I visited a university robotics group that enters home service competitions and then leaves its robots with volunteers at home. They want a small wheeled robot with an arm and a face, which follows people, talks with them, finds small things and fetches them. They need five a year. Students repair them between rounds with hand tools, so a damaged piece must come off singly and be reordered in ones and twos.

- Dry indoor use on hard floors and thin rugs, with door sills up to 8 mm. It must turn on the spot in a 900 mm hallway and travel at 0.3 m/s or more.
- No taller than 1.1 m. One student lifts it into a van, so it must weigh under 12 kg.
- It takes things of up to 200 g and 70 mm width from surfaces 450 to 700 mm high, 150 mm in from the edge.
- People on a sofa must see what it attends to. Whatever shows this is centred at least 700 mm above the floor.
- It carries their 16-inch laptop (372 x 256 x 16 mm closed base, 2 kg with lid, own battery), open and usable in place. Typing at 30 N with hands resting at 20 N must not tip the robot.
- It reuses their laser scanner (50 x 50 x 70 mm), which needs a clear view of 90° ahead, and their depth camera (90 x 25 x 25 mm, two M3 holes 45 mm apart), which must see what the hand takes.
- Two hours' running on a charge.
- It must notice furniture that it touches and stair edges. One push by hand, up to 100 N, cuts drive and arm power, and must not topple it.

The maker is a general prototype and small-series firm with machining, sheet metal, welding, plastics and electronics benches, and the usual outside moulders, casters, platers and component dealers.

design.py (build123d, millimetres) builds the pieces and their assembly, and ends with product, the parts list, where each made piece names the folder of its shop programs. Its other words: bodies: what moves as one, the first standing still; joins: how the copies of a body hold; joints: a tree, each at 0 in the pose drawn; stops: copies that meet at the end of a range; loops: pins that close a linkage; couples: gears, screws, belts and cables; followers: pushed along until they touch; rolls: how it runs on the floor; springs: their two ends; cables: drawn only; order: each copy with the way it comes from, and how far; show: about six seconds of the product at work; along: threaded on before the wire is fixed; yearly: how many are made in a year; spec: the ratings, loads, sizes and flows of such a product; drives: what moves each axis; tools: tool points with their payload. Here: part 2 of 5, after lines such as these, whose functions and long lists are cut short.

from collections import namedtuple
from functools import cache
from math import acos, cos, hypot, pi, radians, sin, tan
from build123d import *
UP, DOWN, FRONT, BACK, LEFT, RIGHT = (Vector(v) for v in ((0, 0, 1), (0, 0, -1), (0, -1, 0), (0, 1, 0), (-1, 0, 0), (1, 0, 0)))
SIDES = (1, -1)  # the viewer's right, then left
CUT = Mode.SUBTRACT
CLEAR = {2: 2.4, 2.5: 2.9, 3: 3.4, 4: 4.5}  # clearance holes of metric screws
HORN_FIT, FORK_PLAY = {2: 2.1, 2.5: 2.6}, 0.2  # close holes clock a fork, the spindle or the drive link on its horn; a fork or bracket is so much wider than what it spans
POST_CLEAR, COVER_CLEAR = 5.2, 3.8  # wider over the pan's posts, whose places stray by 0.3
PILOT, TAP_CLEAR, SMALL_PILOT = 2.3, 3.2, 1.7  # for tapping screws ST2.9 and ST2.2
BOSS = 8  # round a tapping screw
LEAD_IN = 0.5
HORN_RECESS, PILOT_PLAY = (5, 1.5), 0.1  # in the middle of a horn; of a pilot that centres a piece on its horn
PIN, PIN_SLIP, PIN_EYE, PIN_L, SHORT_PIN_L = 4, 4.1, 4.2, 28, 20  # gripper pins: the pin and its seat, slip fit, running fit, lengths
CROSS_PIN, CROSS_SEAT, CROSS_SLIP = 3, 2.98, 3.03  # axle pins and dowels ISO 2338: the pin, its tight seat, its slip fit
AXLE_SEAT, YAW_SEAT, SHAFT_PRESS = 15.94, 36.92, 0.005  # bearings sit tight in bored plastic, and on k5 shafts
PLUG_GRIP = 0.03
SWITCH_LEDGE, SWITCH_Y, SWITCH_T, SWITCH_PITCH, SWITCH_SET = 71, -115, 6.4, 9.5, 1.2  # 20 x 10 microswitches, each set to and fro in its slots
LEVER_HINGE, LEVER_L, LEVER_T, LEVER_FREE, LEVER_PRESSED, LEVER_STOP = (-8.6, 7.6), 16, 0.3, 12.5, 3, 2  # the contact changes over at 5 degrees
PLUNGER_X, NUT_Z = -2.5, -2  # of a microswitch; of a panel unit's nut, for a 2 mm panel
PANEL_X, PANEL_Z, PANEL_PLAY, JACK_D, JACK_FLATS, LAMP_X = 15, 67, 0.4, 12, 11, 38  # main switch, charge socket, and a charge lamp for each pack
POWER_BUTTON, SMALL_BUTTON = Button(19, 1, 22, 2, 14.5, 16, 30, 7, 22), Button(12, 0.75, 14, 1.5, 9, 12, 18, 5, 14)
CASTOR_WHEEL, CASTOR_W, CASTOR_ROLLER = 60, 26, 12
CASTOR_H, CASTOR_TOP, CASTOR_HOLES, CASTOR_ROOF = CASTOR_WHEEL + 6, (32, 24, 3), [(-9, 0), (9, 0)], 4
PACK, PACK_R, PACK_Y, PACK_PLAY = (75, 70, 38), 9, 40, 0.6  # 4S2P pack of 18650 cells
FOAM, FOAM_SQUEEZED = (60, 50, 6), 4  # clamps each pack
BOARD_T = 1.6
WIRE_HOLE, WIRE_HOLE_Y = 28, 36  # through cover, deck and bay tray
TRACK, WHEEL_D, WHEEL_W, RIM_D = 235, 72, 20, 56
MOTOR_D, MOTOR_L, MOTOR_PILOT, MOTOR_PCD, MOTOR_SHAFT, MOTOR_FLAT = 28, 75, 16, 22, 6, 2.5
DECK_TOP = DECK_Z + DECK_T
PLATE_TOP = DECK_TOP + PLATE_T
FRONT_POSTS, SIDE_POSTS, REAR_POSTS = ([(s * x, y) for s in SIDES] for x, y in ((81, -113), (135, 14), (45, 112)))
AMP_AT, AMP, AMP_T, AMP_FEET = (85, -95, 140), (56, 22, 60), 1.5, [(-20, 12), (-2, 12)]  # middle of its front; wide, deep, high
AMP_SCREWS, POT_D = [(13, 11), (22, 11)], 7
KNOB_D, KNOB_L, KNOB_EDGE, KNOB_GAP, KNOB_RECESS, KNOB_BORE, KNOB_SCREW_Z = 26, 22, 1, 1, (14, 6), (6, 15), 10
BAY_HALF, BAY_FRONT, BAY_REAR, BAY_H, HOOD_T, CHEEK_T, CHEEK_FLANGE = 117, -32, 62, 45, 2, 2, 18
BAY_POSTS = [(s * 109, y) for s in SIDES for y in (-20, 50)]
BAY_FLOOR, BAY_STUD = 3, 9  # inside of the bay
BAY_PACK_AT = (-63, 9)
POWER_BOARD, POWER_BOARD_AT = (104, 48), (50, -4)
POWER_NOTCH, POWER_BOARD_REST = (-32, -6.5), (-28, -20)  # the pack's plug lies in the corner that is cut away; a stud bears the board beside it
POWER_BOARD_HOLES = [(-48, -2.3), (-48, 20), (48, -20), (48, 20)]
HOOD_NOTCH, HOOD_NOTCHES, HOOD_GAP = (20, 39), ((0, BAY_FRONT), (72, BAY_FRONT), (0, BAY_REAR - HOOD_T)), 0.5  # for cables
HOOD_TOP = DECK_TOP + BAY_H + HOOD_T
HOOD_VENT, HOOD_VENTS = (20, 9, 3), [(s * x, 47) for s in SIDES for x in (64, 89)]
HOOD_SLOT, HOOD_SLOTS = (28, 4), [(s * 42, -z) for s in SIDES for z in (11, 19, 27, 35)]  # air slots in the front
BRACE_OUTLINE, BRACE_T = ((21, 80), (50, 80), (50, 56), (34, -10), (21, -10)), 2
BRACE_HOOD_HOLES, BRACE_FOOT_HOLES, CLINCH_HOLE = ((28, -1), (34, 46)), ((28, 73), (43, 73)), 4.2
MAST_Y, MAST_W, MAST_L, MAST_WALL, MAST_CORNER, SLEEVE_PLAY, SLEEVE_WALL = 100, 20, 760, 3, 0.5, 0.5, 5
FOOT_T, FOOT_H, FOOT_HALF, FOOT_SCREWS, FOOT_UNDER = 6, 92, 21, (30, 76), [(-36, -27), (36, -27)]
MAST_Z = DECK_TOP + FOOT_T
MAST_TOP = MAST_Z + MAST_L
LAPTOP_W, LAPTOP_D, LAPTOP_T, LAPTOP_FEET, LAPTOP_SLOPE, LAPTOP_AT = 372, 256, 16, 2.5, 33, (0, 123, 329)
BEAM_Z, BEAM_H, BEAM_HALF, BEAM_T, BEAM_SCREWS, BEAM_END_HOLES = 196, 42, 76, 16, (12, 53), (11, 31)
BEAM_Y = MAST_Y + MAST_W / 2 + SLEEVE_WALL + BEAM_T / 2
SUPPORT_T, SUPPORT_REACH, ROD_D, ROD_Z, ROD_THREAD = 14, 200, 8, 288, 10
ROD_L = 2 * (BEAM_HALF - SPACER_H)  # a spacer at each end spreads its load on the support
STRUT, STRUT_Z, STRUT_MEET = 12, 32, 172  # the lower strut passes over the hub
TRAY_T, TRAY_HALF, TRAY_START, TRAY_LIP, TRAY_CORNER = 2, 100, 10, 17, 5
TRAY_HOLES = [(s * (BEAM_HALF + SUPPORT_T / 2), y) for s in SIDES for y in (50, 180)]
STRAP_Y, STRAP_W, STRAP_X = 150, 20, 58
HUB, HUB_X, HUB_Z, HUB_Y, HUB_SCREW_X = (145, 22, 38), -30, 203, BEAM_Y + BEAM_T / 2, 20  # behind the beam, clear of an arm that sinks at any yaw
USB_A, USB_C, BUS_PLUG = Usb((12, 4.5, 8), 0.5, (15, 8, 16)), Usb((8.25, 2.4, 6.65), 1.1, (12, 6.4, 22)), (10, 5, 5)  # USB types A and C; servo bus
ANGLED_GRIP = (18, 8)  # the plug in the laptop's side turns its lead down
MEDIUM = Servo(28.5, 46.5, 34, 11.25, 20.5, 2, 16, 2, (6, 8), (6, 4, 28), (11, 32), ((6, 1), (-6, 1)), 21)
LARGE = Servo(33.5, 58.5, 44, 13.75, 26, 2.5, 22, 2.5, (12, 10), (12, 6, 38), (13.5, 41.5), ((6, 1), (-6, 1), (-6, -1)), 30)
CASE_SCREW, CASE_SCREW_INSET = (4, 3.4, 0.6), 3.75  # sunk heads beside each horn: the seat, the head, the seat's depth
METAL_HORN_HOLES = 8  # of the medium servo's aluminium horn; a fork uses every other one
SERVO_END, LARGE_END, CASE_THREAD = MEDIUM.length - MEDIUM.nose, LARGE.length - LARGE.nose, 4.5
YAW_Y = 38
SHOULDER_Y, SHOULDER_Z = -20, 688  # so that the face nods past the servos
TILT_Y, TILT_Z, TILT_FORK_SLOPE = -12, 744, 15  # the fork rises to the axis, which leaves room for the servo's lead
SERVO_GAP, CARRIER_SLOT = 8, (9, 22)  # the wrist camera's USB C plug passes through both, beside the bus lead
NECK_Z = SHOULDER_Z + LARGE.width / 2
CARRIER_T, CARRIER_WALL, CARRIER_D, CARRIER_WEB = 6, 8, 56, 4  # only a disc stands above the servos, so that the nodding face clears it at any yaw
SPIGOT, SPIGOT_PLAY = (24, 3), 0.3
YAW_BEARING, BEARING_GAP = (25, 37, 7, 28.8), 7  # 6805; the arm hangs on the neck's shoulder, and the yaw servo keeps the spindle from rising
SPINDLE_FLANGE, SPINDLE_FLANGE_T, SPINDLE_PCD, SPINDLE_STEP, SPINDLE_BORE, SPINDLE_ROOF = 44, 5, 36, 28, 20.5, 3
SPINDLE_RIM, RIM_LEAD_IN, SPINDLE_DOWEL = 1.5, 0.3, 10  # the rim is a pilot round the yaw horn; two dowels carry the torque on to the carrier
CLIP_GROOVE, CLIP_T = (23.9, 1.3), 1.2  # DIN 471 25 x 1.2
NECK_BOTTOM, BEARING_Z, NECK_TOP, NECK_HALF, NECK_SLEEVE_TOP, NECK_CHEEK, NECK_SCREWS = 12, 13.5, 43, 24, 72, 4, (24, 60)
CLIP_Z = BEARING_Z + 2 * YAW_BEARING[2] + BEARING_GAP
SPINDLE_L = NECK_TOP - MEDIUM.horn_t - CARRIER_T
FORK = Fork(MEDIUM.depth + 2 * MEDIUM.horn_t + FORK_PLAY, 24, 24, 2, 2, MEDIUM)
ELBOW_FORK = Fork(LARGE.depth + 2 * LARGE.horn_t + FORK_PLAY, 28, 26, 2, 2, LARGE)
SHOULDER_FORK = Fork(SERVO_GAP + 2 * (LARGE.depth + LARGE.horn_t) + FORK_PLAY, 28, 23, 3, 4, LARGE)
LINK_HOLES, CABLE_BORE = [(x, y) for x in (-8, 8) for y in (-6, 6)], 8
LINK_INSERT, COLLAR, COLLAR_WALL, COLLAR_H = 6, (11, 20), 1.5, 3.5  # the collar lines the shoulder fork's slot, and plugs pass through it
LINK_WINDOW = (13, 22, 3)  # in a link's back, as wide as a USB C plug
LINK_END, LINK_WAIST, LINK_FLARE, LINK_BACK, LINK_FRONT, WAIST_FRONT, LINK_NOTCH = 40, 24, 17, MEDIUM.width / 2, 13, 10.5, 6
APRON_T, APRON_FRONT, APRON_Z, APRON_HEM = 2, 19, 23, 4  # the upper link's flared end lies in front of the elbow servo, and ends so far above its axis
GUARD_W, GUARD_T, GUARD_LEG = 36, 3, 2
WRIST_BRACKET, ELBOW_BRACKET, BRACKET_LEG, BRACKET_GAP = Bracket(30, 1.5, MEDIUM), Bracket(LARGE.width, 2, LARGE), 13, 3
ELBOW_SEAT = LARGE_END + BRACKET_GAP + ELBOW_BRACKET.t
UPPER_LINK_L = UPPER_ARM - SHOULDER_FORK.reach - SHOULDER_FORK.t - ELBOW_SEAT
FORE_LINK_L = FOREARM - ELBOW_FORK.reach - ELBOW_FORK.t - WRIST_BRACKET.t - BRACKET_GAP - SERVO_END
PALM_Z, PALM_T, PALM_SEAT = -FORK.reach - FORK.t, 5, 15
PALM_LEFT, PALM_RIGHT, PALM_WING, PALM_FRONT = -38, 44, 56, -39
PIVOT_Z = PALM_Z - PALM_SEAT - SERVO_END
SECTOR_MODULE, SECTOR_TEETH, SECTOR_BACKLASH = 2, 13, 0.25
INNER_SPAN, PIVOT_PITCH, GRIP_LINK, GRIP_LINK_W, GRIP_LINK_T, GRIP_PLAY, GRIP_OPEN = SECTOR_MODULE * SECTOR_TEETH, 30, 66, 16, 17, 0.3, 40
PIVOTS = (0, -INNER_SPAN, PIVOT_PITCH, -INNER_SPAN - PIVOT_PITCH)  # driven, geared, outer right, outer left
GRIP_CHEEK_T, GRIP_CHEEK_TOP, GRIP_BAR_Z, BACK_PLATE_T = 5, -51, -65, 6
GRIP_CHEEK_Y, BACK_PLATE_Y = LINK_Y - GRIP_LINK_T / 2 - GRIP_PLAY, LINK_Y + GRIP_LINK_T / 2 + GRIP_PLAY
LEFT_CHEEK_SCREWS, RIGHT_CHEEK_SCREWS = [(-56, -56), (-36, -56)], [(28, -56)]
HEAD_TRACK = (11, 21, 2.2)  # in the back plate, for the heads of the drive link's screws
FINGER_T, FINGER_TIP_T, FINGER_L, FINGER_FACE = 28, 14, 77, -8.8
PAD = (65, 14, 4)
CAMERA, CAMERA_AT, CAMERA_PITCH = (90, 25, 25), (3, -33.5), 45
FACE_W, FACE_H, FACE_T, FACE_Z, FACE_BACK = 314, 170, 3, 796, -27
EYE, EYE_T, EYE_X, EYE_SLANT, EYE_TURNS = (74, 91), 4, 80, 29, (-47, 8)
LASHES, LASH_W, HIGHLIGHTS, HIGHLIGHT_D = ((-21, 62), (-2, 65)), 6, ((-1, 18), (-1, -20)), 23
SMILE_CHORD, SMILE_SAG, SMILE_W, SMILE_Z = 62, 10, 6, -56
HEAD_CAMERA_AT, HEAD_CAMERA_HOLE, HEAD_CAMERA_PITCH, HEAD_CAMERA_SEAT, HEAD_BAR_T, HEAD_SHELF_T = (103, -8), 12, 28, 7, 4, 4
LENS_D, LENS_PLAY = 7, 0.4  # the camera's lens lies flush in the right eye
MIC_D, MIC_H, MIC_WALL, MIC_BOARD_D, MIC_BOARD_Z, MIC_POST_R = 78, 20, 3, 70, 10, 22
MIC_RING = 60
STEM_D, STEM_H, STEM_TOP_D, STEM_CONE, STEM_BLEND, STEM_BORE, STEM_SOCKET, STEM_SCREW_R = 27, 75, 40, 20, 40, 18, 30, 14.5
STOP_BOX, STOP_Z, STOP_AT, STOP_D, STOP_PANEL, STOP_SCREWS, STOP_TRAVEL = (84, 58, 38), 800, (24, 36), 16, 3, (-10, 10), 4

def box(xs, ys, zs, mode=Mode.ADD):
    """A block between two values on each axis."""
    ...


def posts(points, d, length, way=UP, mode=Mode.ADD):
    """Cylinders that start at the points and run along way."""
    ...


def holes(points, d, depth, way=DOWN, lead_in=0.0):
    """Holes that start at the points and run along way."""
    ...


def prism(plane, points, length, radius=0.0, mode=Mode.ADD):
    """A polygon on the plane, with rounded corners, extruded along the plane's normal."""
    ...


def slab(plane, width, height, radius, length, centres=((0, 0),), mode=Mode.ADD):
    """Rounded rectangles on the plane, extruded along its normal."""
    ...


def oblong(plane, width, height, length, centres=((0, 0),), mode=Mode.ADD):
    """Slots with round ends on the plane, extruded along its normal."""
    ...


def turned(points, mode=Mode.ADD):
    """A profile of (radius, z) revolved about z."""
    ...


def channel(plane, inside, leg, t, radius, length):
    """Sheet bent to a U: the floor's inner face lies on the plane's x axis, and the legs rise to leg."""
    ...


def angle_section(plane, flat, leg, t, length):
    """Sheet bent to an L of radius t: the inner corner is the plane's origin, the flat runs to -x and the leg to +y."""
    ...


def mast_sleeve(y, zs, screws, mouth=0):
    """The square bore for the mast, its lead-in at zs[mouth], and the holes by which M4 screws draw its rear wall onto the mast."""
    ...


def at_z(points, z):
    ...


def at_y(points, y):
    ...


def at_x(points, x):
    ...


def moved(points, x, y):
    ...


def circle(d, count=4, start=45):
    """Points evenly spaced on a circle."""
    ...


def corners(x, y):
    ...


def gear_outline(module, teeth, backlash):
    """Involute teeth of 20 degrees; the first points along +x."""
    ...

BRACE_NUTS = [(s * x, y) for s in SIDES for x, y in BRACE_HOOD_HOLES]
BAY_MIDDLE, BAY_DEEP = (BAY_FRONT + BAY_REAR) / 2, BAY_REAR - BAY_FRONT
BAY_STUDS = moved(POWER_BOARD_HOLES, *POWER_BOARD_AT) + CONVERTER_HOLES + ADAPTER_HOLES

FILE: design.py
def make_amplifier_stand():
    """The origin is the middle of the cover's front."""
    (wide, deep, high), back, foot = AMP, 3, PLATE_TOP - AMP_AT[2]
    inside = high / 2 - AMP_T
    with BuildPart() as stand:
        prism(Plane.YZ.offset(-wide / 2), [(AMP_T, 2 - inside), (AMP_T + 2, -inside), (deep - 1, -inside), (deep - 1, inside), (AMP_T + 2, inside), (AMP_T, inside - 2)], wide)
        box((-wide / 2, wide / 2), (deep - back, deep), (-high / 2, high / 2))
        box((-wide / 2, 6), (deep - back, deep), (foot, -high / 2))
        box((-wide / 2, 6), (4, deep), (foot, -high / 2 - 0.3))
        box((3 - wide / 2, wide / 2 - 3), (0, deep - back), (8 - inside, inside - 4), CUT)
        holes(at_z(AMP_FEET, foot), PILOT, 10, UP)
        holes(at_z(AMP_SCREWS, -inside), PILOT, 9, UP)
        slab(Plane.XZ.offset(-deep), 17, 10, 2, back, [(-13, -15)], CUT)  # for the leads and a USB plug
    return stand.part


AMP_LEG = AMP[1] - AMP_T - 3.3


def make_amplifier_cover():
    with BuildPart() as cover:
        channel(Plane((0, AMP_T, 0), x_dir=UP, z_dir=LEFT), AMP[2] - 2 * AMP_T, AMP_LEG, AMP_T, AMP_T, AMP[0])
        holes([(0, 0, 0)], POT_D + 0.3, AMP_T, BACK)
        holes(at_z(AMP_SCREWS, -AMP[2] / 2), TAP_CLEAR, AMP_T, UP)
    return cover.part


def make_knob():
    with BuildPart() as knob:
        posts([(0, 0, 0)], KNOB_D, KNOB_L)
        chamfer(knob.edges().filter_by(GeomType.CIRCLE), KNOB_EDGE)
        holes([(0, 0, 0)], *KNOB_RECESS, UP)
        holes([(0, 0, 0)], *KNOB_BORE, UP)
        holes([(0, 0, KNOB_SCREW_Z)], 3, KNOB_D, RIGHT)
    return knob.part


def make_bay_tray():
    """Carries the arm's pack, the power board, the converter and the bus adapter."""
    with BuildPart() as tray:
        slab(Plane.XY, 2 * BAY_HALF - 4, BAY_DEEP - 2 * HOOD_T - 2, 5, BAY_FLOOR, [(0, BAY_MIDDLE)])
        slab(Plane.XY, PACK[0] + 6, PACK[1] + 6, 3, 18, [BAY_PACK_AT])
        slab(Plane.XY.offset(BAY_FLOOR), PACK[0] + 2 * PACK_PLAY, PACK[1] + 2 * PACK_PLAY, 0.5, 18, [BAY_PACK_AT], CUT)
        posts(at_z(BAY_POSTS, 0), BOSS + 2, BAY_H)
        posts(at_z(BAY_STUDS + moved([POWER_BOARD_REST], *POWER_BOARD_AT), 0), BOSS - 1, BAY_STUD)
        holes(at_z(BAY_POSTS, 0), PILOT, 11, UP)
        holes(at_z(BAY_POSTS, BAY_H), PILOT, 11)
        holes(at_z(BAY_STUDS, BAY_STUD), PILOT, BAY_STUD)
        holes([(0, WIRE_HOLE_Y, 0)], WIRE_HOLE, BAY_FLOOR, UP)
    return tray.part


def make_power_board():
    (x, y), (u, v) = POWER_NOTCH, (side / 2 for side in POWER_BOARD)
    with BuildPart() as bare:
        prism(Plane.XY, [(x, -v), (u, -v), (u, v), (-u, v), (-u, y), (x, y)], BOARD_T, 1)
        holes(at_z(POWER_BOARD_HOLES, 0), TAP_CLEAR, BOARD_T, UP)
    return bare.part


def make_pack_foam():
    with BuildPart() as foam:
        slab(Plane.XY, FOAM[0], FOAM[1], 4, FOAM[2])
    return foam.part


def make_bay_hood():
    """Its top's underside is z = 0."""
    leg = BAY_H - HOOD_GAP
    with BuildPart() as hood:
        channel(Plane((0, BAY_MIDDLE, 0), x_dir=BACK, z_dir=LEFT), BAY_DEEP - 2 * HOOD_T, leg, HOOD_T, HOOD_T, 2 * BAY_HALF)
        holes(at_z(BAY_POSTS, 0), CLEAR[3], HOOD_T, UP)
        holes(at_z(BRACE_NUTS, 0), CLINCH_HOLE, HOOD_T, UP)
        slab(Plane.XY, *HOOD_VENT, HOOD_T, HOOD_VENTS, CUT)
        oblong(Plane.XZ.offset(-BAY_FRONT), *HOOD_SLOT, -HOOD_T, HOOD_SLOTS, CUT)
        for x, y in HOOD_NOTCHES:
            box((x - HOOD_NOTCH[0] / 2, x + HOOD_NOTCH[0] / 2), (y, y + HOOD_T), (-leg, HOOD_NOTCH[1] - leg), CUT)
    return hood.part


CHEEK_LEG, CHEEK_X = BAY_H + HOOD_T - HOOD_GAP, BAY_HALF + CHEEK_T
CHEEK_HOLES = [(x - CHEEK_X, y - BAY_MIDDLE) for x, y in BAY_POSTS[:2]]


def make_bay_cheek():
    """The origin is the middle of its inner corner."""
    with BuildPart() as cheek:
        angle_section(Plane(origin=(0, 0, 0), x_dir=RIGHT, z_dir=BACK), CHEEK_FLANGE - CHEEK_T, CHEEK_LEG, CHEEK_T, BAY_DEEP)
        holes(at_z(CHEEK_HOLES, 0), CLEAR[3], CHEEK_T, UP)
    return cheek.part


def make_mast_brace():
    with BuildPart() as brace:
        prism(Plane.XY, BRACE_OUTLINE, BRACE_T, 3)
        holes(at_z(BRACE_HOOD_HOLES + BRACE_FOOT_HOLES, 0), CLEAR[3], BRACE_T, UP)
    return brace.part


# ======== Mast and laptop tray ========
def make_mast_foot():
    """The origin is under the mast's axis, on the deck."""
    front, wing, rear = BAY_REAR + 2 - MAST_Y, HOOD_TOP - DECK_TOP, MAST_W / 2 + SLEEVE_WALL
    with BuildPart() as foot:
        slab(Plane.XY, 108, 22 - front, 6, FOOT_T, [(0, (22 + front) / 2)])
        slab(Plane.XY, 2 * FOOT_HALF, rear + 18, 3, FOOT_H, [(0, (rear - 18) / 2)])
        for s in SIDES:
            prism(Plane.XY, [(s * 10, front), (s * 50, front), (s * 50, -18), (s * (FOOT_HALF - 2), 4), (s * 10, -12)], wing, 2)
        mast_sleeve(0, (FOOT_T, FOOT_H), FOOT_SCREWS, mouth=1)
        holes(at_z(moved(REAR_POSTS, 0, -MAST_Y), 0), POST_CLEAR, FOOT_T, UP)
        holes(at_z(FOOT_UNDER, 0), PILOT, 11, UP)
        holes([(s * x, y - MAST_Y, wing) for s in SIDES for x, y in BRACE_FOOT_HOLES], PILOT, 13)
    return foot.part


MAST_SCREW_LEVELS = {"foot": [DECK_TOP + z for z in FOOT_SCREWS], "beam": [BEAM_Z + z for z in BEAM_SCREWS], "neck": [NECK_Z + z for z in NECK_SCREWS],
                     "stop": [STOP_Z + z for z in STOP_SCREWS], "stem": [MAST_TOP - STEM_SOCKET / 2]}
MAST_HOLES = [(0, MAST_W / 2, z - MAST_Z) for levels in MAST_SCREW_LEVELS.values() for z in levels]


def make_mast():
    """Tapped holes in its rear wall set the height of all that it carries."""
    bore = MAST_W - 2 * MAST_WALL
    with BuildPart() as mast:
        slab(Plane.XY, MAST_W, MAST_W, MAST_CORNER, MAST_L)
        box((-bore / 2, bore / 2), (-bore / 2, bore / 2), (0, MAST_L), CUT)
        holes(MAST_HOLES, 4, MAST_WALL, FRONT)
    return mast.part


def make_tray_beam():
    """The origin is on the mast's axis."""
    rear = MAST_W / 2 + SLEEVE_WALL
    with BuildPart() as beam:
        slab(Plane.XY, 2 * rear, 2 * rear, 2, 64)
        box((-BEAM_HALF, BEAM_HALF), (rear, rear + BEAM_T), (0, BEAM_H))
        prism(Plane.XY, [(-rear, 6), (rear, 6), (30, rear), (-30, rear)], BEAM_H)
        mast_sleeve(0, (0, 64), BEAM_SCREWS)
        for s in SIDES:
            holes([(s * BEAM_HALF, BEAM_Y - MAST_Y, z) for z in BEAM_END_HOLES], 5, 9.5, LEFT * s)
        holes([(HUB_X + s * HUB_SCREW_X, HUB_Y - MAST_Y, HUB_Z - BEAM_Z) for s in SIDES], PILOT, 9, FRONT)
    return beam.part


LAPTOP_PLACE = Pos(*LAPTOP_AT) * Rot(-LAPTOP_SLOPE, 0, 0)  # y runs down the keyboard, z out of it
TRAY_UNDER = -LAPTOP_FEET - TRAY_T


def make_tray_support():
    """The origin is the middle of the front strut's foot."""
    def under_tray(y, below=0):
        point = (LAPTOP_PLACE * Pos(0, y, TRAY_UNDER - below)).position
        return point.Y - BEAM_Y, point.Z - BEAM_Z

    top, tip, half = under_tray(4), under_tray(SUPPORT_REACH), BEAM_T / 2
    plane = Plane.YZ.offset(-SUPPORT_T / 2)
    with BuildPart() as support:
        prism(plane, [(-half, 0), (half, 0), (half, STRUT_Z), under_tray(SUPPORT_REACH, STRUT), tip, top, (-half, top[1])], SUPPORT_T, 2)
        prism(plane, [(half, STRUT_Z + STRUT), under_tray(STRUT_MEET, STRUT), (half, under_tray(21, STRUT)[1])], SUPPORT_T, 2, CUT)
        holes([(SUPPORT_T / 2, 0, z) for z in (*BEAM_END_HOLES, ROD_Z - BEAM_Z)], CLEAR[4], SUPPORT_T, LEFT)
        holes([(0, *under_tray(y)) for _, y in TRAY_HOLES[:2]], PILOT, 9, DOWN.rotate(Axis.X, -LAPTOP_SLOPE))
    return support.part


def make_tie_rod():
    with BuildPart() as rod:
        posts([(0, 0, 0)], ROD_D, ROD_L)
        chamfer(rod.edges().filter_by(GeomType.CIRCLE), LEAD_IN)
        for z, way in ((0, UP), (ROD_L, DOWN)):
            holes([(0, 0, z)], 4, ROD_THREAD - 2, way)
            holes([(0, 0, z)], 3.3, ROD_THREAD + 1, way)
    return rod.part


TRAY_WINDOWS = ((120, 86, (0, 82)), (100, 44, (0, 196)))


def make_tray():
    with BuildPart() as tray:
        angle_section(Plane((0, LAPTOP_D, -LAPTOP_FEET), x_dir=BACK, z_dir=RIGHT), LAPTOP_D - TRAY_START, TRAY_LIP - TRAY_T, TRAY_T, 2 * TRAY_HALF)
        fillet(tray.edges().filter_by(Axis.Z).group_by(Axis.Y)[0] + tray.edges().filter_by(Axis.Y).group_by(Axis.Z)[-1], TRAY_CORNER)
        under = Plane.XY.offset(TRAY_UNDER)
        for width, length, centre in TRAY_WINDOWS:  # air for the laptop
            slab(under, width, length, 8, TRAY_T, [centre], CUT)
        slab(under, 3, STRAP_W + 4, 1, TRAY_T, [(s * (STRAP_X + 1.5), STRAP_Y) for s in SIDES], CUT)
        holes(at_z(TRAY_HOLES, TRAY_UNDER), CLEAR[3], TRAY_T, UP)
    return tray.part


# ======== Neck and head ========
SHOULDER_SERVO_X = (SERVO_GAP + LARGE.depth) / 2
CARRIER_FACE = SHOULDER_Y + LARGE_END - YAW_Y  # the shoulder servos' ends bear on it
CARRIER_END_HOLES = [(s * SHOULDER_SERVO_X + x, z - LARGE.width / 2) for s in SIDES for x, z in corners(*LARGE.end_holes)]
YAW_SERVO_Z = NECK_TOP + MEDIUM.depth / 2
YAW_SERVO_HOLES = [(MEDIUM.side_holes[2], YAW_SERVO_Z + s * MEDIUM.side_holes[0]) for s in SIDES]
NECK_CHEEK_X = MEDIUM.width / 2 + 0.1
HEAD_FORK_TURN = Rot(90 - TILT_FORK_SLOPE, 0, 0)
FORK_SEAT = Pos(0, TILT_Y - YAW_Y, TILT_Z - NECK_Z) * HEAD_FORK_TURN * Pos(0, 0, -FORK.reach - FORK.t)


def make_neck():
    """The origin is on the yaw axis."""
    mast, sleeve, outside = MAST_Y - YAW_Y, MAST_W / 2 + SLEEVE_WALL, NECK_CHEEK_X + NECK_CHEEK
    with BuildPart() as neck:
        bottom = Plane.XY.offset(NECK_BOTTOM)
        prism(bottom, [(-NECK_HALF, -NECK_HALF), (NECK_HALF, -NECK_HALF), (NECK_HALF, 14), (outside, 40), (-outside, 40), (-NECK_HALF, 14)], NECK_TOP - NECK_BOTTOM, 8)
        slab(bottom, 2 * outside, mast + sleeve - NECK_HALF, 2, NECK_SLEEVE_TOP - NECK_BOTTOM, [(0, (mast + sleeve + NECK_HALF) / 2)])
        box((-NECK_CHEEK_X, NECK_CHEEK_X), (0, SERVO_END + 1), (NECK_TOP, NECK_SLEEVE_TOP), CUT)
        holes([(0, 0, NECK_TOP)], YAW_SEAT, NECK_TOP - BEARING_Z, DOWN, LEAD_IN)
        holes([(0, 0, NECK_TOP)], YAW_BEARING[1] - 3.5, NECK_TOP)
        mast_sleeve(mast, (NECK_BOTTOM, NECK_SLEEVE_TOP), NECK_SCREWS)
        holes(at_x(YAW_SERVO_HOLES, outside), CLEAR[2.5], 2 * outside, LEFT)
        seat = Plane(FORK_SEAT)  # slopes, for the head's fork
        prism(Plane.YZ.offset(-16), [(-NECK_HALF, NECK_BOTTOM), (-NECK_HALF, NECK_TOP), (-NECK_HALF - 5, NECK_TOP), (-NECK_HALF - 5, NECK_BOTTOM + 8)], 32)
        slab(seat, 4 * NECK_HALF, 2 * FORK.width, 1, 10, mode=CUT)
        holes([seat.from_local_coords(p) for p in at_z(LINK_HOLES, 0)], 3.5, 5, -seat.z_dir)
    return neck.part


YAW_HORN_HOLES, SPINDLE_DOWELS = circle(MEDIUM.pcd, METAL_HORN_HOLES), circle(SPINDLE_PCD, 2, 30)
SPINDLE_TOP, HORN_PILOT = SPINDLE_L + SPINDLE_RIM, MEDIUM.horn_d + PILOT_PLAY


def make_spindle():
    seat, groove, r = BEARING_Z - CARRIER_T, CLIP_Z - CARRIER_T, (YAW_BEARING[0] + SHAFT_PRESS) / 2
    spigot, long = SPIGOT[0] - SPIGOT_PLAY, SPIGOT[1]
    with BuildPart() as spindle:
        turned([(0, -long), (spigot / 2 - LEAD_IN, -long), (spigot / 2, LEAD_IN - long), (spigot / 2, 0),
                (SPINDLE_FLANGE / 2, 0), (SPINDLE_FLANGE / 2, SPINDLE_FLANGE_T), (SPINDLE_STEP / 2, SPINDLE_FLANGE_T), (SPINDLE_STEP / 2, seat), (r, seat),
                (r, groove), (CLIP_GROOVE[0] / 2, groove), (CLIP_GROOVE[0] / 2, groove + CLIP_GROOVE[1]), (r, groove + CLIP_GROOVE[1]),
                (r, SPINDLE_TOP - LEAD_IN), (r - LEAD_IN, SPINDLE_TOP), (0, SPINDLE_TOP)])
        holes([(0, 0, SPINDLE_TOP)], HORN_PILOT, SPINDLE_RIM, DOWN, RIM_LEAD_IN)
        holes([(0, 0, -long)], SPINDLE_BORE, long + SPINDLE_L - SPINDLE_ROOF, UP)
        holes(at_z(YAW_HORN_HOLES, SPINDLE_L), HORN_FIT[2], SPINDLE_ROOF)
        holes(at_z(SPINDLE_DOWELS, 0), CROSS_SEAT, SPINDLE_FLANGE_T, UP)
        holes(at_z(circle(SPINDLE_PCD, start=0), 0), 3, SPINDLE_FLANGE_T, UP)
    return spindle.part


SPACER_RING = (YAW_BEARING[1] - 0.3, YAW_BEARING[1] - 4)


def make_bearing_spacer():
    with BuildPart() as ring:
        posts([(0, 0, 0)], SPACER_RING[0], BEARING_GAP)
        holes([(0, 0, 0)], SPACER_RING[1], BEARING_GAP, UP)
    return ring.part


def make_shoulder_carrier():
    """Hangs from the spindle and carries both shoulder servos; the origin is on the yaw axis."""
    half, rear, reach = SERVO_GAP / 2 + LARGE.depth, CARRIER_FACE + CARRIER_WALL, 13
    with BuildPart() as carrier:
        posts([(0, 0, 0)], CARRIER_D, CARRIER_T)
        chamfer(carrier.edges().group_by(Axis.Z)[-1], 1.5)
        box((-half, half), (CARRIER_FACE, rear), (-LARGE.width, 0))
        for s in SIDES:  # a rib and a web stiffen each end of the wall
            prism(Plane.YZ.offset(s * SHOULDER_SERVO_X - CARRIER_WEB / 2), [(rear, 0), (reach, 0), (reach, -CARRIER_WEB), (rear, 6 - LARGE.width)], CARRIER_WEB)
            prism(Plane.XY.offset(-CARRIER_WEB), [(s * SHOULDER_SERVO_X, rear), (s * half, rear), (s * (SHOULDER_SERVO_X + CARRIER_WEB / 2), reach), (s * SHOULDER_SERVO_X, reach)], CARRIER_WEB)
        slab(Plane.XZ.offset(-rear), *CARRIER_SLOT, 3, CARRIER_WALL, [(0, -LARGE.width / 2 - 1)], CUT)  # cables pass here, beside the axis
        holes([(0, 0, CARRIER_T)], SPIGOT[0], SPIGOT[1] + 0.4, DOWN, LEAD_IN)
        holes(at_y(CARRIER_END_HOLES, rear), CLEAR[2.5], CARRIER_WALL, FRONT)
        holes(at_z(circle(SPINDLE_PCD, start=0), 0), CLEAR[3], CARRIER_T, UP)
        holes(at_z(SPINDLE_DOWELS, CARRIER_T), CROSS_SLIP, CARRIER_T + 2)
    return carrier.part


HEAD_BAR_Y = FACE_BACK - TILT_Y
HEAD_CAMERA_HOLES = [(HEAD_CAMERA_AT[0] + s * HEAD_CAMERA_PITCH / 2, HEAD_CAMERA_AT[1] + FACE_Z - TILT_Z) for s in SIDES]


def make_head_bracket():
    """Sits on the tilt servo's end and is glued to the face's back; the origin is on the tilt axis."""
    rise, back, shelf = FACE_Z - TILT_Z, HEAD_BAR_Y + HEAD_BAR_T, SERVO_END + HEAD_SHELF_T
    outline = [(124, rise - 21), (124, rise + 6), (66, rise + 20)]
    with BuildPart() as bracket:
        prism(Plane.XZ.offset(-back), [(40, SERVO_END), *outline, *[(-x, z) for x, z in reversed(outline)], (-40, SERVO_END)], HEAD_BAR_T, 5)
        box((-17, 17), (back, 13), (SERVO_END, shelf))
        for x in (-17, 14):
            prism(Plane.YZ.offset(x), [(back, shelf), (11, shelf), (back, rise + 16)], 3)
        posts(at_y(HEAD_CAMERA_HOLES, HEAD_BAR_Y), 6, HEAD_CAMERA_SEAT, BACK)
        holes(at_z(corners(*MEDIUM.end_holes), shelf), CLEAR[2.5], HEAD_SHELF_T)
        holes(at_y(moved([HEAD_CAMERA_AT], 0, rise), back), HEAD_CAMERA_HOLE, HEAD_BAR_T, FRONT)
        holes(at_y(HEAD_CAMERA_HOLES, HEAD_BAR_Y), SMALL_PILOT, HEAD_CAMERA_SEAT, BACK)
    return bracket.part


def make_face_plate():
    with BuildPart() as face:
        with BuildSketch():
            Ellipse(FACE_W / 2, FACE_H / 2)
        extrude(amount=FACE_T)
        holes(at_z([HEAD_CAMERA_AT], FACE_T), HEAD_CAMERA_HOLE, FACE_T)  # behind an eye
    return face.part


def make_eye():
    """The lashes point along +y."""
    with BuildPart() as eye:
        with BuildSketch():
            Ellipse(EYE[0] / 2, EYE[1] / 2, rotation=EYE_SLANT)
            for x, tip in LASHES:
                with Locations((x, tip)):
                    RectangleRounded(LASH_W, 40, 2, align=(Align.CENTER, Align.MAX))
        extrude(amount=EYE_T)
        holes(at_z(HIGHLIGHTS, 0), HIGHLIGHT_D, EYE_T, UP)
    return eye.part


def make_camera_eye():
    lens = Rot(0, 0, -EYE_TURNS[0]) * Pos(HEAD_CAMERA_AT[0] - EYE_X, HEAD_CAMERA_AT[1])
    with BuildPart() as eye:
        add(make_eye())
        holes([lens.position], LENS_D + LENS_PLAY, EYE_T, UP)
    return eye.part


def make_highlight():
    with BuildPart() as disc:
        posts([(0, 0, 0)], HIGHLIGHT_D - 0.2, FACE_T)
    return disc.part


def make_smile():
    with BuildPart() as smile:
        with BuildSketch():
            SlotArc(Edge.make_three_point_arc((-SMILE_CHORD / 2, 0), (0, -SMILE_SAG), (SMILE_CHORD / 2, 0)), SMILE_W)
        extrude(amount=FACE_T)
    return smile.part


def make_microphone_stem():
    """The origin is the middle of the mast's top."""
    side, r, cone = MAST_W + 2 * SLEEVE_WALL, STEM_D / 2, STEM_H - STEM_CONE
    with BuildPart() as stem:
        slab(Plane.XY.offset(-STEM_SOCKET), side, side, 5, STEM_SOCKET + 10)
        turned([(r, 10), (r + 8, 1), (side, 1), (side, 10)], CUT)
        turned([(0, 0), (r, 0), (r, cone), (STEM_TOP_D / 2, STEM_H), (0, STEM_H)])
        fillet(stem.edges().filter_by(GeomType.CIRCLE).filter_by_position(Axis.Z, cone - 1, cone + 1), STEM_BLEND)
        mast_sleeve(0, (-STEM_SOCKET, 0), [-STEM_SOCKET / 2])
        holes([(0, 0, 0)], STEM_BORE, STEM_H, UP)
        oblong(Plane.YZ, 12, 16, r, [(0, 20)], CUT)  # the lead leaves behind the face
        holes(at_z(circle(2 * STEM_SCREW_R, 3, 90), STEM_H), PILOT, 7.5)
    return stem.part


MIC_POSTS = circle(2 * MIC_POST_R, 3)
MIC_LID_T, MIC_SCREW_SEAT = 2.4, MIC_BOARD_Z + BOARD_T + 3.4


def make_microphone_cup():
    with BuildPart() as cup:
        posts([(0, 0, 0)], MIC_D, MIC_H)
        chamfer(cup.edges().filter_by(GeomType.CIRCLE), 0.8)
        holes([(0, 0, MIC_H)], MIC_D - 2 * MIC_WALL, MIC_H - MIC_WALL)
        posts(at_z(MIC_POSTS, MIC_WALL), BOSS - 1, MIC_BOARD_Z - MIC_WALL)
        holes(at_z(MIC_POSTS, MIC_BOARD_Z), PILOT, 8.6)
        holes([(0, 0, 0)], STEM_BORE, MIC_WALL, UP)
        holes(at_z(circle(2 * STEM_SCREW_R, 3, 90), 0), TAP_CLEAR, MIC_WALL, UP)
    return cup.part


def make_microphone_lid():
    """In the cup's coordinates; its three legs hold the board down."""
    with BuildPart() as lid:
        posts([(0, 0, MIC_H)], MIC_D - 2 * MIC_WALL - 0.5, MIC_LID_T, DOWN)
        posts(at_z(MIC_POSTS, MIC_H), BOSS + 1.5, MIC_H - MIC_BOARD_Z - BOARD_T, DOWN)
        holes(at_z(MIC_POSTS, MIC_H), 6.2, MIC_H - MIC_SCREW_SEAT)
        holes(at_z(MIC_POSTS, MIC_H), TAP_CLEAR, MIC_H)
        holes(at_z(circle(MIC_RING, 4, 0) + circle(20, 6, 0), MIC_H), 3, MIC_LID_T)  # sound holes
    return lid.part


def make_stop_box():
    """Its buttons are pressed downward, which does not push the robot over. The origin is on the mast's rear face."""
    (wide, deep, high), (x, y) = STOP_BOX, STOP_AT
    with BuildPart() as case:
        under = Plane.XY.offset(-high / 2)
        slab(under, wide, deep, 5, high, [(0, deep / 2)])
        slab(under, wide - 4, deep - SLEEVE_WALL - 2, 3, high - STOP_PANEL, [(0, (deep + SLEEVE_WALL - 2) / 2)], CUT)
        holes([(0, 0, z) for z in STOP_SCREWS], CLEAR[4], SLEEVE_WALL, BACK)
        holes([(0, deep, z) for z in STOP_SCREWS], 8.4, 2, FRONT)  # for the screws and their driver
        holes([(-x, y, high / 2)], STOP_D + PANEL_PLAY, STOP_PANEL)
        holes([(x, y, high / 2)], SMALL_BUTTON.d + PANEL_PLAY, STOP_PANEL)
    return case.part


# ======== Arm ========
def fork(f, cable_way):
    """Spans horn and idler. The joint's axis is x, and the base lies below it."""
    outside = f.inside / 2 + f.t
    with BuildPart() as bent:
        channel(Plane((0, 0, -f.reach), x_dir=RIGHT, z_dir=FRONT), f.inside, f.reach + f.width, f.t, f.radius, f.width)
        with BuildSketch(Plane.YZ):  # the legs end in half rounds
            Rectangle(2 * f.width, 2 * f.width, align=(Align.CENTER, Align.MIN))
            Circle(f.width / 2, mode=CUT)
        extrude(amount=outside, both=True, mode=CUT)
        holes(at_x(circle(f.servo.pcd), outside), HORN_FIT[f.servo.horn_screw], 2 * outside, LEFT)
        holes([(outside, 0, 0)], CABLE_BORE, 2 * outside, LEFT)
        holes(at_z(LINK_HOLES, -f.reach), CLEAR[2.5], f.t)
        extrude(Pos(0, 0, -f.reach) * cable_way, amount=-f.t, mode=CUT)
    return bent.part


def make_fork():
    return fork(FORK, Circle(CABLE_BORE / 2))


def make_elbow_fork():
    return fork(ELBOW_FORK, Circle(CABLE_BORE / 2))


def make_shoulder_fork():
    return fork(SHOULDER_FORK, SlotOverall(COLLAR[1] + 0.4, COLLAR[0] + 0.4, rotation=90))


def link_section(z, width, front):
    """Round at the front; flat at the back, on which the link is printed."""
    with BuildSketch(Plane.XY.offset(z)) as section:
        with Locations((0, (LINK_BACK - front) / 2)):
            Rectangle(width, LINK_BACK + front)
        chamfer(section.vertices().group_by(Axis.Y)[-1], 0.8)
        fillet(section.vertices().group_by(Axis.Y)[0], 2.5)
    return section.sketch


def link_flare(z, way, width, front):
    """Sections that grow smoothly from the waist at z to an end's width and front."""
    blend = [(k / 5, (1 - cos(pi * k / 5)) / 2) for k in range(6)]
    return [link_section(z + way * LINK_FLARE * k, LINK_WAIST + (width - LINK_WAIST) * b, WAIST_FRONT + (front - WAIST_FRONT) * b) for k, b in blend]

def waisted_link(length, foot_width, foot_front):
    """Hollow, hanging from z = 0, with four inserts in each end."""
    head, foot = 2, 5
    top, bottom = -head - LINK_FLARE, foot + LINK_FLARE - length
    with BuildPart() as link:
        extrude(link_section(0, LINK_END, LINK_FRONT), amount=-head)
        loft(link_flare(top, 1, LINK_END, LINK_FRONT))
        extrude(link_section(top, LINK_WAIST, WAIST_FRONT), amount=bottom - top)
        loft(link_flare(bottom, -1, foot_width, foot_front))
        extrude(link_section(-length, foot_width, foot_front), amount=foot)
        prism(Plane.XY.offset(foot + 6 - length), [(-7.5, 10.5), (-7.5, 0), (0, -7.5), (7.5, 0), (7.5, 10.5)], length - foot - 16, mode=CUT)
        holes([(0, 0, 0)], CABLE_BORE, length)
        slab(Plane.XZ, *LINK_WINDOW, -LINK_BACK, [(0, bottom + 1)], CUT)  # cables leave at the back
        holes(at_z(LINK_HOLES, 0), 3.5, LINK_INSERT + 1.5)
        holes(at_z(LINK_HOLES, -length), 3.5, LINK_INSERT + 1.5, UP)
        holes([(0, 0, 0)], LINK_NOTCH, LINK_FRONT, FRONT)
    return link.part


def make_upper_link():
    seat, hem = -UPPER_LINK_L, APRON_Z - ELBOW_SEAT - UPPER_LINK_L
    flare = [(LINK_WAIST / 2, hem + APRON_HEM + LINK_FLARE), (LINK_END / 2, hem + APRON_HEM)]
    with BuildPart() as link:
        add(waisted_link(UPPER_LINK_L, LINK_WAIST, APRON_FRONT))
        with BuildSketch(Plane.XZ.offset(APRON_FRONT)):
            with BuildLine():
                Polyline((0, seat + APRON_T), (LINK_WAIST / 2, seat + APRON_T), flare[0])
                Spline(*flare, tangents=[(0, -1), (0, -1)])
                Polyline(flare[1], (LINK_END / 2, hem), (0, hem))
                mirror(about=Plane.YZ)
            make_face()
            with Locations((0, hem)):
                Circle(LINK_NOTCH / 2, mode=CUT)
        extrude(amount=-APRON_T)
        oblong(Plane.XY, *COLLAR, COLLAR_H)
        oblong(Plane.XY.offset(COLLAR_H), *(side - 2 * COLLAR_WALL for side in COLLAR), -COLLAR_H - 12, mode=CUT)
    return link.part


GUARD_HOLES = [(s * LARGE.side_holes[0], LARGE.side_holes[1]) for s in SIDES]


def make_elbow_guard():
    """Covers the elbow servo's nose and narrows the gap to the fork. The origin is on the elbow axis."""
    side, nose, top = LARGE.width / 2, -LARGE.nose, LARGE.side_holes[1] + 4
    with BuildPart() as guard:
        prism(Plane.YZ.offset(-GUARD_W / 2), [(side, top), (side, nose + 4), (side - 4, nose), (4 - side, nose), (1.5 - side, nose + 2.5), (-side, nose + 2.5), (-side, nose - GUARD_T + 1),
                                              (1 - side, nose - GUARD_T), (side - 3, nose - GUARD_T), (side + GUARD_LEG, nose + 2), (side + GUARD_LEG, top)], GUARD_W)
        holes(at_y(GUARD_HOLES, side), CLEAR[2.5], GUARD_LEG, BACK)
    return guard.part


def make_forearm_link():
    with BuildPart() as link:
        add(waisted_link(FORE_LINK_L, LINK_END, LINK_FRONT))
        slab(Plane.XZ, *LINK_WINDOW, -LINK_BACK, [(0, -22)], CUT)  # cables enter at the back
        holes([(0, 0, -FORE_LINK_L)], LINK_NOTCH, LINK_FRONT, FRONT)
    return link.part


def bracket_holes(b):
    """The holes in each leg, and how far out the legs' faces lie."""
    across, up = b.servo.face_holes
    return [(s * across, up - BRACKET_GAP - b.servo.length + b.servo.nose) for s in SIDES], (b.servo.depth + FORK_PLAY) / 2 + b.t


def bracket(b):
    """Hangs a servo from a link. Its base's underside is z = 0."""
    points, outside = bracket_holes(b)
    with BuildPart() as bent:
        channel(Plane((0, 0, 0), x_dir=RIGHT, z_dir=BACK), 2 * (outside - b.t), BRACKET_LEG, b.t, b.t, b.width)
        holes(at_z(LINK_HOLES, 0), CLEAR[2.5], b.t, UP)
        holes(at_x(points, outside), CLEAR[2.5], 2 * outside, LEFT)
    return bent.part


def make_elbow_bracket():
    return bracket(ELBOW_BRACKET)


def make_wrist_bracket():
    return bracket(WRIST_BRACKET)


# ======== Gripper ========
CAMERA_HOLES = [(CAMERA_AT[0] + s * CAMERA_PITCH / 2, CAMERA_AT[1]) for s in SIDES]
GRIP_LEFT, GRIP_RIGHT = PIVOTS[3] - GRIP_LINK_W / 2, PIVOTS[2] + GRIP_LINK_W / 2
SERVO_SIDE = MEDIUM.width / 2 + 1


def lobes(y, thickness, pivots):
    """Tabs that reach down from the gripper's cross bar to the pivots; they run forward from y."""
    slab(Plane.XZ.offset(-y), GRIP_LINK_W, 2 * GRIP_LINK_W, GRIP_LINK_W / 2 - 0.5, thickness, [(x, PIVOT_Z + GRIP_LINK_W / 2) for x in pivots])


def make_gripper_frame():
    rear, under, seat = BACK_PLATE_Y + BACK_PLATE_T, PALM_Z - PALM_T, PALM_Z - PALM_SEAT
    with BuildPart() as frame:
        prism(Plane.YZ.offset(PALM_LEFT), [(PALM_FRONT, PALM_Z), (20, PALM_Z), (rear, PALM_Z - 7), (rear, under - 7), (20, under), (PALM_FRONT, under)], PALM_WING - PALM_LEFT)
        prism(Plane.XY.offset(seat), [(PALM_RIGHT, PALM_FRONT - 5), (PALM_WING + 5, PALM_FRONT - 5), (PALM_WING + 5, -8), (PALM_RIGHT, -8)], PALM_SEAT, 3, CUT)
        prism(Plane.YZ.offset(-SERVO_SIDE), [(-MEDIUM.depth / 2, seat), (rear, seat), (rear, under - 4), (20, under + 2), (-MEDIUM.depth / 2, under + 2)], 2 * SERVO_SIDE)  # the servo's seat
        prism(Plane.XZ.offset(-rear), [(PALM_LEFT, under - 3), (GRIP_RIGHT, under - 3), (GRIP_RIGHT, GRIP_BAR_Z), (GRIP_LEFT, GRIP_BAR_Z), (GRIP_LEFT, GRIP_CHEEK_TOP), (PALM_LEFT, GRIP_CHEEK_TOP)], BACK_PLATE_T)
        lobes(rear, BACK_PLATE_T, PIVOTS)
        box((PIVOTS[1], -10.5), (BACK_PLATE_Y, rear), (PIVOT_Z - 12, GRIP_BAR_Z))  # with the left cheek, it covers the gears' mesh
        for xs in ((GRIP_LEFT, -30), (SERVO_SIDE + 2, GRIP_RIGHT)):  # blocks for the cheeks
            box(xs, (GRIP_CHEEK_Y, rear), (GRIP_CHEEK_TOP - 10, GRIP_CHEEK_TOP))
        holes([(PIVOTS[0], BACK_PLATE_Y, PIVOT_Z)], *HEAD_TRACK[1:], BACK)
        posts([(PIVOTS[0], BACK_PLATE_Y, PIVOT_Z)], HEAD_TRACK[0], HEAD_TRACK[2], BACK)
        holes([(x, BACK_PLATE_Y, PIVOT_Z) for x in PIVOTS], PIN, BACK_PLATE_T, BACK)
        holes(at_y(LEFT_CHEEK_SCREWS + RIGHT_CHEEK_SCREWS, GRIP_CHEEK_Y), PILOT, 10, BACK)
        holes(at_z(LINK_HOLES, PALM_Z), CLEAR[2.5], PALM_SEAT)
        holes(at_z(CAMERA_HOLES, PALM_Z), CLEAR[3], PALM_T)
        slab(Plane.XY.offset(under - 1), 12, 22, 4, PALM_T + 1, [(-28, 6)], CUT)  # cables pass here
    return frame.part


def make_left_cheek():
    inner = PIVOTS[1] - 14
    with BuildPart() as cheek:
        prism(Plane.XZ, [(GRIP_LEFT, GRIP_CHEEK_TOP), (-SERVO_SIDE, GRIP_CHEEK_TOP), (-SERVO_SIDE, PIVOT_Z - 20), (inner, PIVOT_Z - 20), (inner, PIVOT_Z - 2), (GRIP_LEFT + GRIP_LINK_W, PIVOT_Z + 4),
                         (GRIP_LEFT + GRIP_LINK_W, PIVOT_Z - 8), (GRIP_LEFT, PIVOT_Z - 8)], GRIP_CHEEK_T, 2.5)
        holes([(x, 0, PIVOT_Z) for x in PIVOTS[1::2]], PIN_SLIP, GRIP_CHEEK_T, FRONT)
        holes(at_y(LEFT_CHEEK_SCREWS, 0), TAP_CLEAR, GRIP_CHEEK_T, FRONT)
    return cheek.part


def make_right_cheek():
    with BuildPart() as cheek:
        prism(Plane.XZ, [(SERVO_SIDE, GRIP_CHEEK_TOP), (GRIP_RIGHT, GRIP_CHEEK_TOP), (GRIP_RIGHT, PIVOT_Z - 8), (GRIP_RIGHT - GRIP_LINK_W, PIVOT_Z - 8), (SERVO_SIDE, PIVOT_Z + 4)], GRIP_CHEEK_T, 2.5)
        holes([(PIVOTS[2], 0, PIVOT_Z)], PIN_SLIP, GRIP_CHEEK_T, FRONT)
        holes(at_y(RIGHT_CHEEK_SCREWS, 0), TAP_CLEAR, GRIP_CHEEK_T, FRONT)
    return cheek.part


def grip_bar():
    """The bar of a gripper link: it hangs along -y from its pivot, and z is its thickness."""
    with BuildSketch() as outline:
        with Locations((0, -GRIP_LINK / 2)):
            SlotCenterToCenter(GRIP_LINK, GRIP_LINK_W, rotation=90)
        with Locations((0, -GRIP_LINK)):
            Circle(PIN_EYE / 2, mode=CUT)
    return outline.sketch


def toothed_bar():
    """A link's bar that flares into a gear."""
    with BuildPart() as link:
        extrude(grip_bar(), amount=GRIP_LINK_T)
        extrude(gear_outline(SECTOR_MODULE, SECTOR_TEETH, SECTOR_BACKLASH), amount=GRIP_LINK_T)
        prism(Plane.XY, [(-7, -6), (7, -6), (10, -10), (GRIP_LINK_W / 2, -22), (-GRIP_LINK_W / 2, -22), (-10, -10)], GRIP_LINK_T)
    return link.part


DRIVE_EYE = SHORT_PIN_L - BACK_PLATE_T + 0.5


def make_drive_link():
    """A spigot centres it on the horn, and it runs on the frame's pin. Its screws sit in close holes and carry the torque in shear."""
    with BuildPart() as link:
        add(toothed_bar())
        posts([(0, 0, GRIP_LINK_T)], HORN_RECESS[0] - PILOT_PLAY, HORN_RECESS[1] - 0.3)
        chamfer(link.edges().group_by(Axis.Z)[-1], 0.3)
        holes(at_z(circle(MEDIUM.pcd), 0), HORN_FIT[2], GRIP_LINK_T, UP)
        holes([(0, 0, 0)], PIN_EYE, DRIVE_EYE, UP)
    return link.part


def make_geared_link():
    with BuildPart() as link:
        add(toothed_bar())
        holes([(0, 0, 0)], PIN_EYE, GRIP_LINK_T, UP)
    return link.part


def make_outer_link():
    with BuildPart() as link:
        extrude(grip_bar(), amount=GRIP_LINK_T)
        slab(Plane.XY, 14, 7, 3, GRIP_LINK_T, [(11, -8), (11, -37)])  # two lugs on its outer side
        holes([(0, 0, 0)], PIN_EYE, GRIP_LINK_T, UP)
    return link.part


def make_finger():
    """The origin is on its inner pin, and x points away from the other finger."""
    half, knee = FINGER_T / 2, -48
    with BuildPart() as finger:
        prism(Plane.XZ.offset(-half), [(FINGER_FACE, 7), (PIVOT_PITCH + 7, 7), (PIVOT_PITCH + 10, -3), (27, knee), (8, knee - 3), (FINGER_FACE + 4, -FINGER_L), (FINGER_FACE, -FINGER_L)], FINGER_T, 1.5)
        slab(Plane.XZ.offset(-half), 13, 20, 6, FINGER_T, [(PIVOT_PITCH / 2, 6.5)])
        box((FINGER_FACE, 50), (-GRIP_LINK_T / 2 - GRIP_PLAY, GRIP_LINK_T / 2 + GRIP_PLAY), (-GRIP_LINK_W / 2 - 1.5, 20), CUT)  # clevis for both links
        holes([(PIVOT_PITCH / 2, half, 11)], 4.5, FINGER_T, FRONT)
        for s in SIDES:
            holes([(x, s * half, 0) for x in (0, PIVOT_PITCH)], PIN, half, FRONT * s, 1.2)
            prism(Plane.XZ.offset(s * half), [(-4, -12), (33, -12), (25, -38), (-4, -38)], -s * 5, 4, CUT)  # a pocket in each side
            prism(Plane.YZ.offset(FINGER_FACE), [(s * half, knee - 4), (s * half, -FINGER_L), (s * FINGER_TIP_T / 2, -FINGER_L)], 30, mode=CUT)
    return finger.part


def make_finger_pad():
    with BuildPart() as pad:
        slab(Plane.XY, PAD[0], PAD[1], 2, PAD[2])
    return pad.part


# ======== Bought units ========
def make_bus_plug(less=0.0):
    """Three poles, keyed by a chamfered corner; z = 0 is the socket's mouth."""
    wide, thick, deep, key = BUS_PLUG[0] - less, BUS_PLUG[1] - less, BUS_PLUG[2], 1.5
    with BuildPart() as plug:
        prism(Plane.XY.offset(-deep), [(-wide / 2, -thick / 2), (wide / 2, -thick / 2), (wide / 2, thick / 2 - key), (wide / 2 - key, thick / 2), (-wide / 2, thick / 2)], deep + 0.5)
    return plug.part


def usb_plug(kind):
    """z = 0 is the socket's mouth."""
    with BuildPart() as plug:
        slab(Plane.XY, *kind.shell[:2], kind.corner, -kind.shell[2])
        slab(Plane.XY, *kind.grip[:2], 2, kind.grip[2])
    return plug.part


def make_angled_usb_plug():
    (wide, thick, _), (long, high) = USB_A.grip, ANGLED_GRIP
    with BuildPart() as plug:
        slab(Plane.XY, *USB_A.shell[:2], USB_A.corner, -USB_A.shell[2])
        slab(Plane.XY, wide, long, 2, high, [(0, (thick - long) / 2)])
    return plug.part


def socket(point, way):
    return Plane(point, x_dir=RIGHT, z_dir=way).location


def bus_sockets(s):
    return [socket((x, k * s.width / 2, s.socket_z), BACK * k) for x, k in s.sockets]


def usb_sockets(places, kind):
    for place in places:
        slab(Plane(place), kind.shell[0] - PLUG_GRIP, kind.shell[1] - PLUG_GRIP, kind.corner, -kind.shell[2], mode=CUT)


def servo_case(s):
    end, face, side = s.length - s.nose, s.depth / 2, s.width / 2
    with BuildPart() as case:
        prism(Plane.YZ.offset(-face), [(-side, end), (-side, 4 - s.nose), (4 - side, -s.nose), (side - 4, -s.nose), (side, 4 - s.nose), (side, end)], s.depth, 1)
        for k in SIDES:
            holes([(k * face, 0, 0)], s.horn_d + 0.5, 2.1, LEFT * k)
            holes(at_x([(j * s.face_holes[0], s.face_holes[1]) for j in SIDES], k * face), 2.5, CASE_THREAD, LEFT * k)
            holes([(j * s.side_holes[0], k * side, z) for j in SIDES for z in s.side_holes[1:]], 2.5, CASE_THREAD, FRONT * k)
            with BuildSketch(Plane.YZ.offset(k * face)) as heads:  # the screws that close the case
                with Locations(*[(j * (side - CASE_SCREW_INSET), CASE_SCREW_INSET - s.nose) for j in SIDES]):
                    Circle(CASE_SCREW[0] / 2)
                    Circle(CASE_SCREW[1] / 2, mode=CUT)
                    RegularPolygon(0.75, 6, major_radius=False)
            extrude(heads.sketch, amount=CASE_SCREW[2], dir=LEFT * k, mode=CUT)
            with BuildSketch(Plane.YZ.offset(k * (face - 7))):  # seams between the three case sections
                with Locations((0, end - s.length / 2)):
                    Rectangle(s.width + 2, s.length + 2)
                    Rectangle(s.width - 0.6, s.length - 0.6, mode=CUT)
            extrude(amount=k * 0.4, mode=CUT)
        for place in bus_sockets(s):
            add(place * make_bus_plug(PLUG_GRIP), mode=CUT)
        holes([(face, 0, 0)], 8.1, s.depth, LEFT)
        holes(at_z(corners(*s.end_holes), end), 2.5, CASE_THREAD)
    return case.part


def servo_output(s, sides, count=4):
    """The horn and, where it has one, the idler opposite."""
    face = s.depth / 2
    with BuildPart() as output:
        posts([(2 - face, 0, 0)], 8, s.depth - 4, RIGHT)
        for k in sides:
            posts([(k * (face - 2), 0, 0)], s.horn_d, 2 + s.horn_t, RIGHT * k)
            chamfer(output.edges().group_by(Axis.X)[-1 if k > 0 else 0], LEAD_IN)  # leads the fork on
            holes(at_x(circle(s.pcd, count), k * (face + s.horn_t)), s.horn_screw, 2 + s.horn_t, LEFT * k)
            holes([(k * (face + s.horn_t), 0, 0)], *HORN_RECESS, LEFT * k)
    return output.part


def tapped(points, d, depth, way):
    """The threads of a bought piece's holes."""
    pitch = {2: 0.4, 2.5: 0.45, 3: 0.5, 4: 0.7}[d]
    return [{"male": False, "d": d, "pitch": pitch, "from": list(p), "to": list(Vector(p) + way * depth)} for p in points]


def thread(male, d, pitch, z0, z1):
    return [{"male": male, "d": d, "pitch": pitch, "from": [0, 0, z0], "to": [0, 0, z1]}]


def servo_case_threads(s):
    found = tapped(at_z(corners(*s.end_holes), s.length - s.nose), 2.5, CASE_THREAD, DOWN)
    for k in SIDES:
        found += tapped(at_x([(j * s.face_holes[0], s.face_holes[1]) for j in SIDES], k * s.depth / 2), 2.5, CASE_THREAD, LEFT * k)
        found += tapped([(j * s.side_holes[0], k * s.width / 2, z) for j in SIDES for z in s.side_holes[1:]], 2.5, CASE_THREAD, FRONT * k)
    return found


def servo_output_threads(s, sides, count=4):
    return [t for k in sides for t in tapped(at_x(circle(s.pcd, count), k * (s.depth / 2 + s.horn_t)), s.horn_screw, 2 + s.horn_t, LEFT * k)]


@cache
def make_servo():
    return servo_case(MEDIUM)


def make_servo_output():
    return servo_output(MEDIUM, SIDES, METAL_HORN_HOLES)


def make_light_servo_output():
    return servo_output(MEDIUM, SIDES)


@cache
def make_large_servo():
    return servo_case(LARGE)


def make_shoulder_servo_output():
    return servo_output(LARGE, (1,))


def make_elbow_servo_output():
    return servo_output(LARGE, SIDES)


def make_wheel_motor():
    with BuildPart() as motor:
        turned([(0, 2), (MOTOR_PILOT / 2, 2), (MOTOR_PILOT / 2, 0), (MOTOR_D / 2, 0), (MOTOR_D / 2, -27), (MOTOR_D / 2 - 0.15, -27), (MOTOR_D / 2 - 0.15, -65), (12, -65), (12, -MOTOR_L), (0, -MOTOR_L)])
        holes([(0, 0, 2)], MOTOR_SHAFT + 0.1, 10)
        holes(at_z(circle(MOTOR_PCD), 0), 3, 5)
    return motor.part


def make_wheel_motor_shaft():
    with BuildPart() as shaft:
        posts([(0, 0, -8)], MOTOR_SHAFT, 24)
        box((MOTOR_FLAT, MOTOR_SHAFT), (-3, 3), (4, 16), CUT)
    return shaft.part


def make_tyre():
    with BuildPart() as tyre:
        posts([(0, 0, 0)], WHEEL_D, WHEEL_W)
        chamfer(tyre.edges().filter_by(GeomType.CIRCLE), 1.5)
        holes([(0, 0, 0)], RIM_D, WHEEL_W, UP)
        for z, start in ((3, 0), (WHEEL_W - 3, 10)):
            with Locations((0, 0, z)), PolarLocations(WHEEL_D / 2, 18, start):
                Box(3.5, 3.5, 8, mode=CUT)
    return tyre.part


CASTOR_AXLE = (0, 0, CASTOR_WHEEL / 2 - CASTOR_H)


def make_castor_fork():
    """Its top is z = 0."""
    (wide, long, t), axle, leg = CASTOR_TOP, CASTOR_AXLE[2], (CASTOR_TOP[0] - CASTOR_W - 1) / 2
    with BuildPart() as fork_:
        prism(Plane.YZ.offset(-wide / 2), [(-long / 2, 0), (-long / 2, -t), (-6, axle - 6), (6, axle - 6), (long / 2, -t), (long / 2, 0)], wide)
        box((leg - wide / 2, wide / 2 - leg), (-long, long), (-CASTOR_H, -t), CUT)
        posts([(-wide / 2, 0, axle)], 6, wide, RIGHT)
        holes(at_z(CASTOR_HOLES, 0), 4, t)
    return fork_.part


def make_castor_wheel():
    """Two staggered rows of four rollers, whose backs make up the rim."""
    rim, half = CASTOR_WHEEL / 2, 12
    pin = rim - CASTOR_ROLLER / 2
    with BuildPart() as roller:
        with BuildSketch(Plane.YZ) as profile:
            Circle(rim)
            with Locations((0, pin)):
                Rectangle(2 * half, rim, align=(Align.CENTER, Align.MIN), mode=Mode.INTERSECT)
        revolve(profile.sketch, Axis((0, 0, pin), BACK))
    with BuildPart() as wheel:
        posts([(-CASTOR_W / 2, 0, 0)], 20, CASTOR_W, RIGHT)
        for s, start in zip(SIDES, (0, 45)):
            x = s * (CASTOR_W - CASTOR_ROLLER) / 2
            posts([(x - 2, 0, 0)], CASTOR_WHEEL - 7, 4, RIGHT)
            with Locations(*[Pos(x, 0, 0) * Rot(start + 90 * k, 0, 0) for k in range(4)]):
                add(roller.part)
        holes([(CASTOR_W / 2, 0, 0)], 6.1, CASTOR_W, LEFT)
    return wheel.part


def make_microswitch():
    with BuildPart() as switch:
        box((-9.9, 9.9), (-2.9, 7.3), (0, SWITCH_T))
        chamfer(switch.edges().filter_by(Axis.Z), 0.4)
        holes([(s * SWITCH_PITCH / 2, 0, 0) for s in SIDES], 2.35, SWITCH_T, UP)
        holes([(*LEVER_HINGE, 1.3)], 1.3, 3.8, UP)
        box((PLUNGER_X - 1.45, PLUNGER_X + 1.45), (4.5, 7.3), (2.15, 4.25), CUT)
    return switch.part


def make_microswitch_lever():
    """At rest, with its plunger."""
    with BuildPart() as lever:
        with Locations(Pos(*LEVER_HINGE, SWITCH_T / 2) * Rot(0, 0, LEVER_FREE)):
            Cylinder(0.6, 3.6)
            Box(LEVER_L, LEVER_T, 3.6, align=(Align.MIN, Align.CENTER, Align.CENTER))
        posts([(PLUNGER_X, 6.3, SWITCH_T / 2)], 2, 2.55, BACK)
    return lever.part
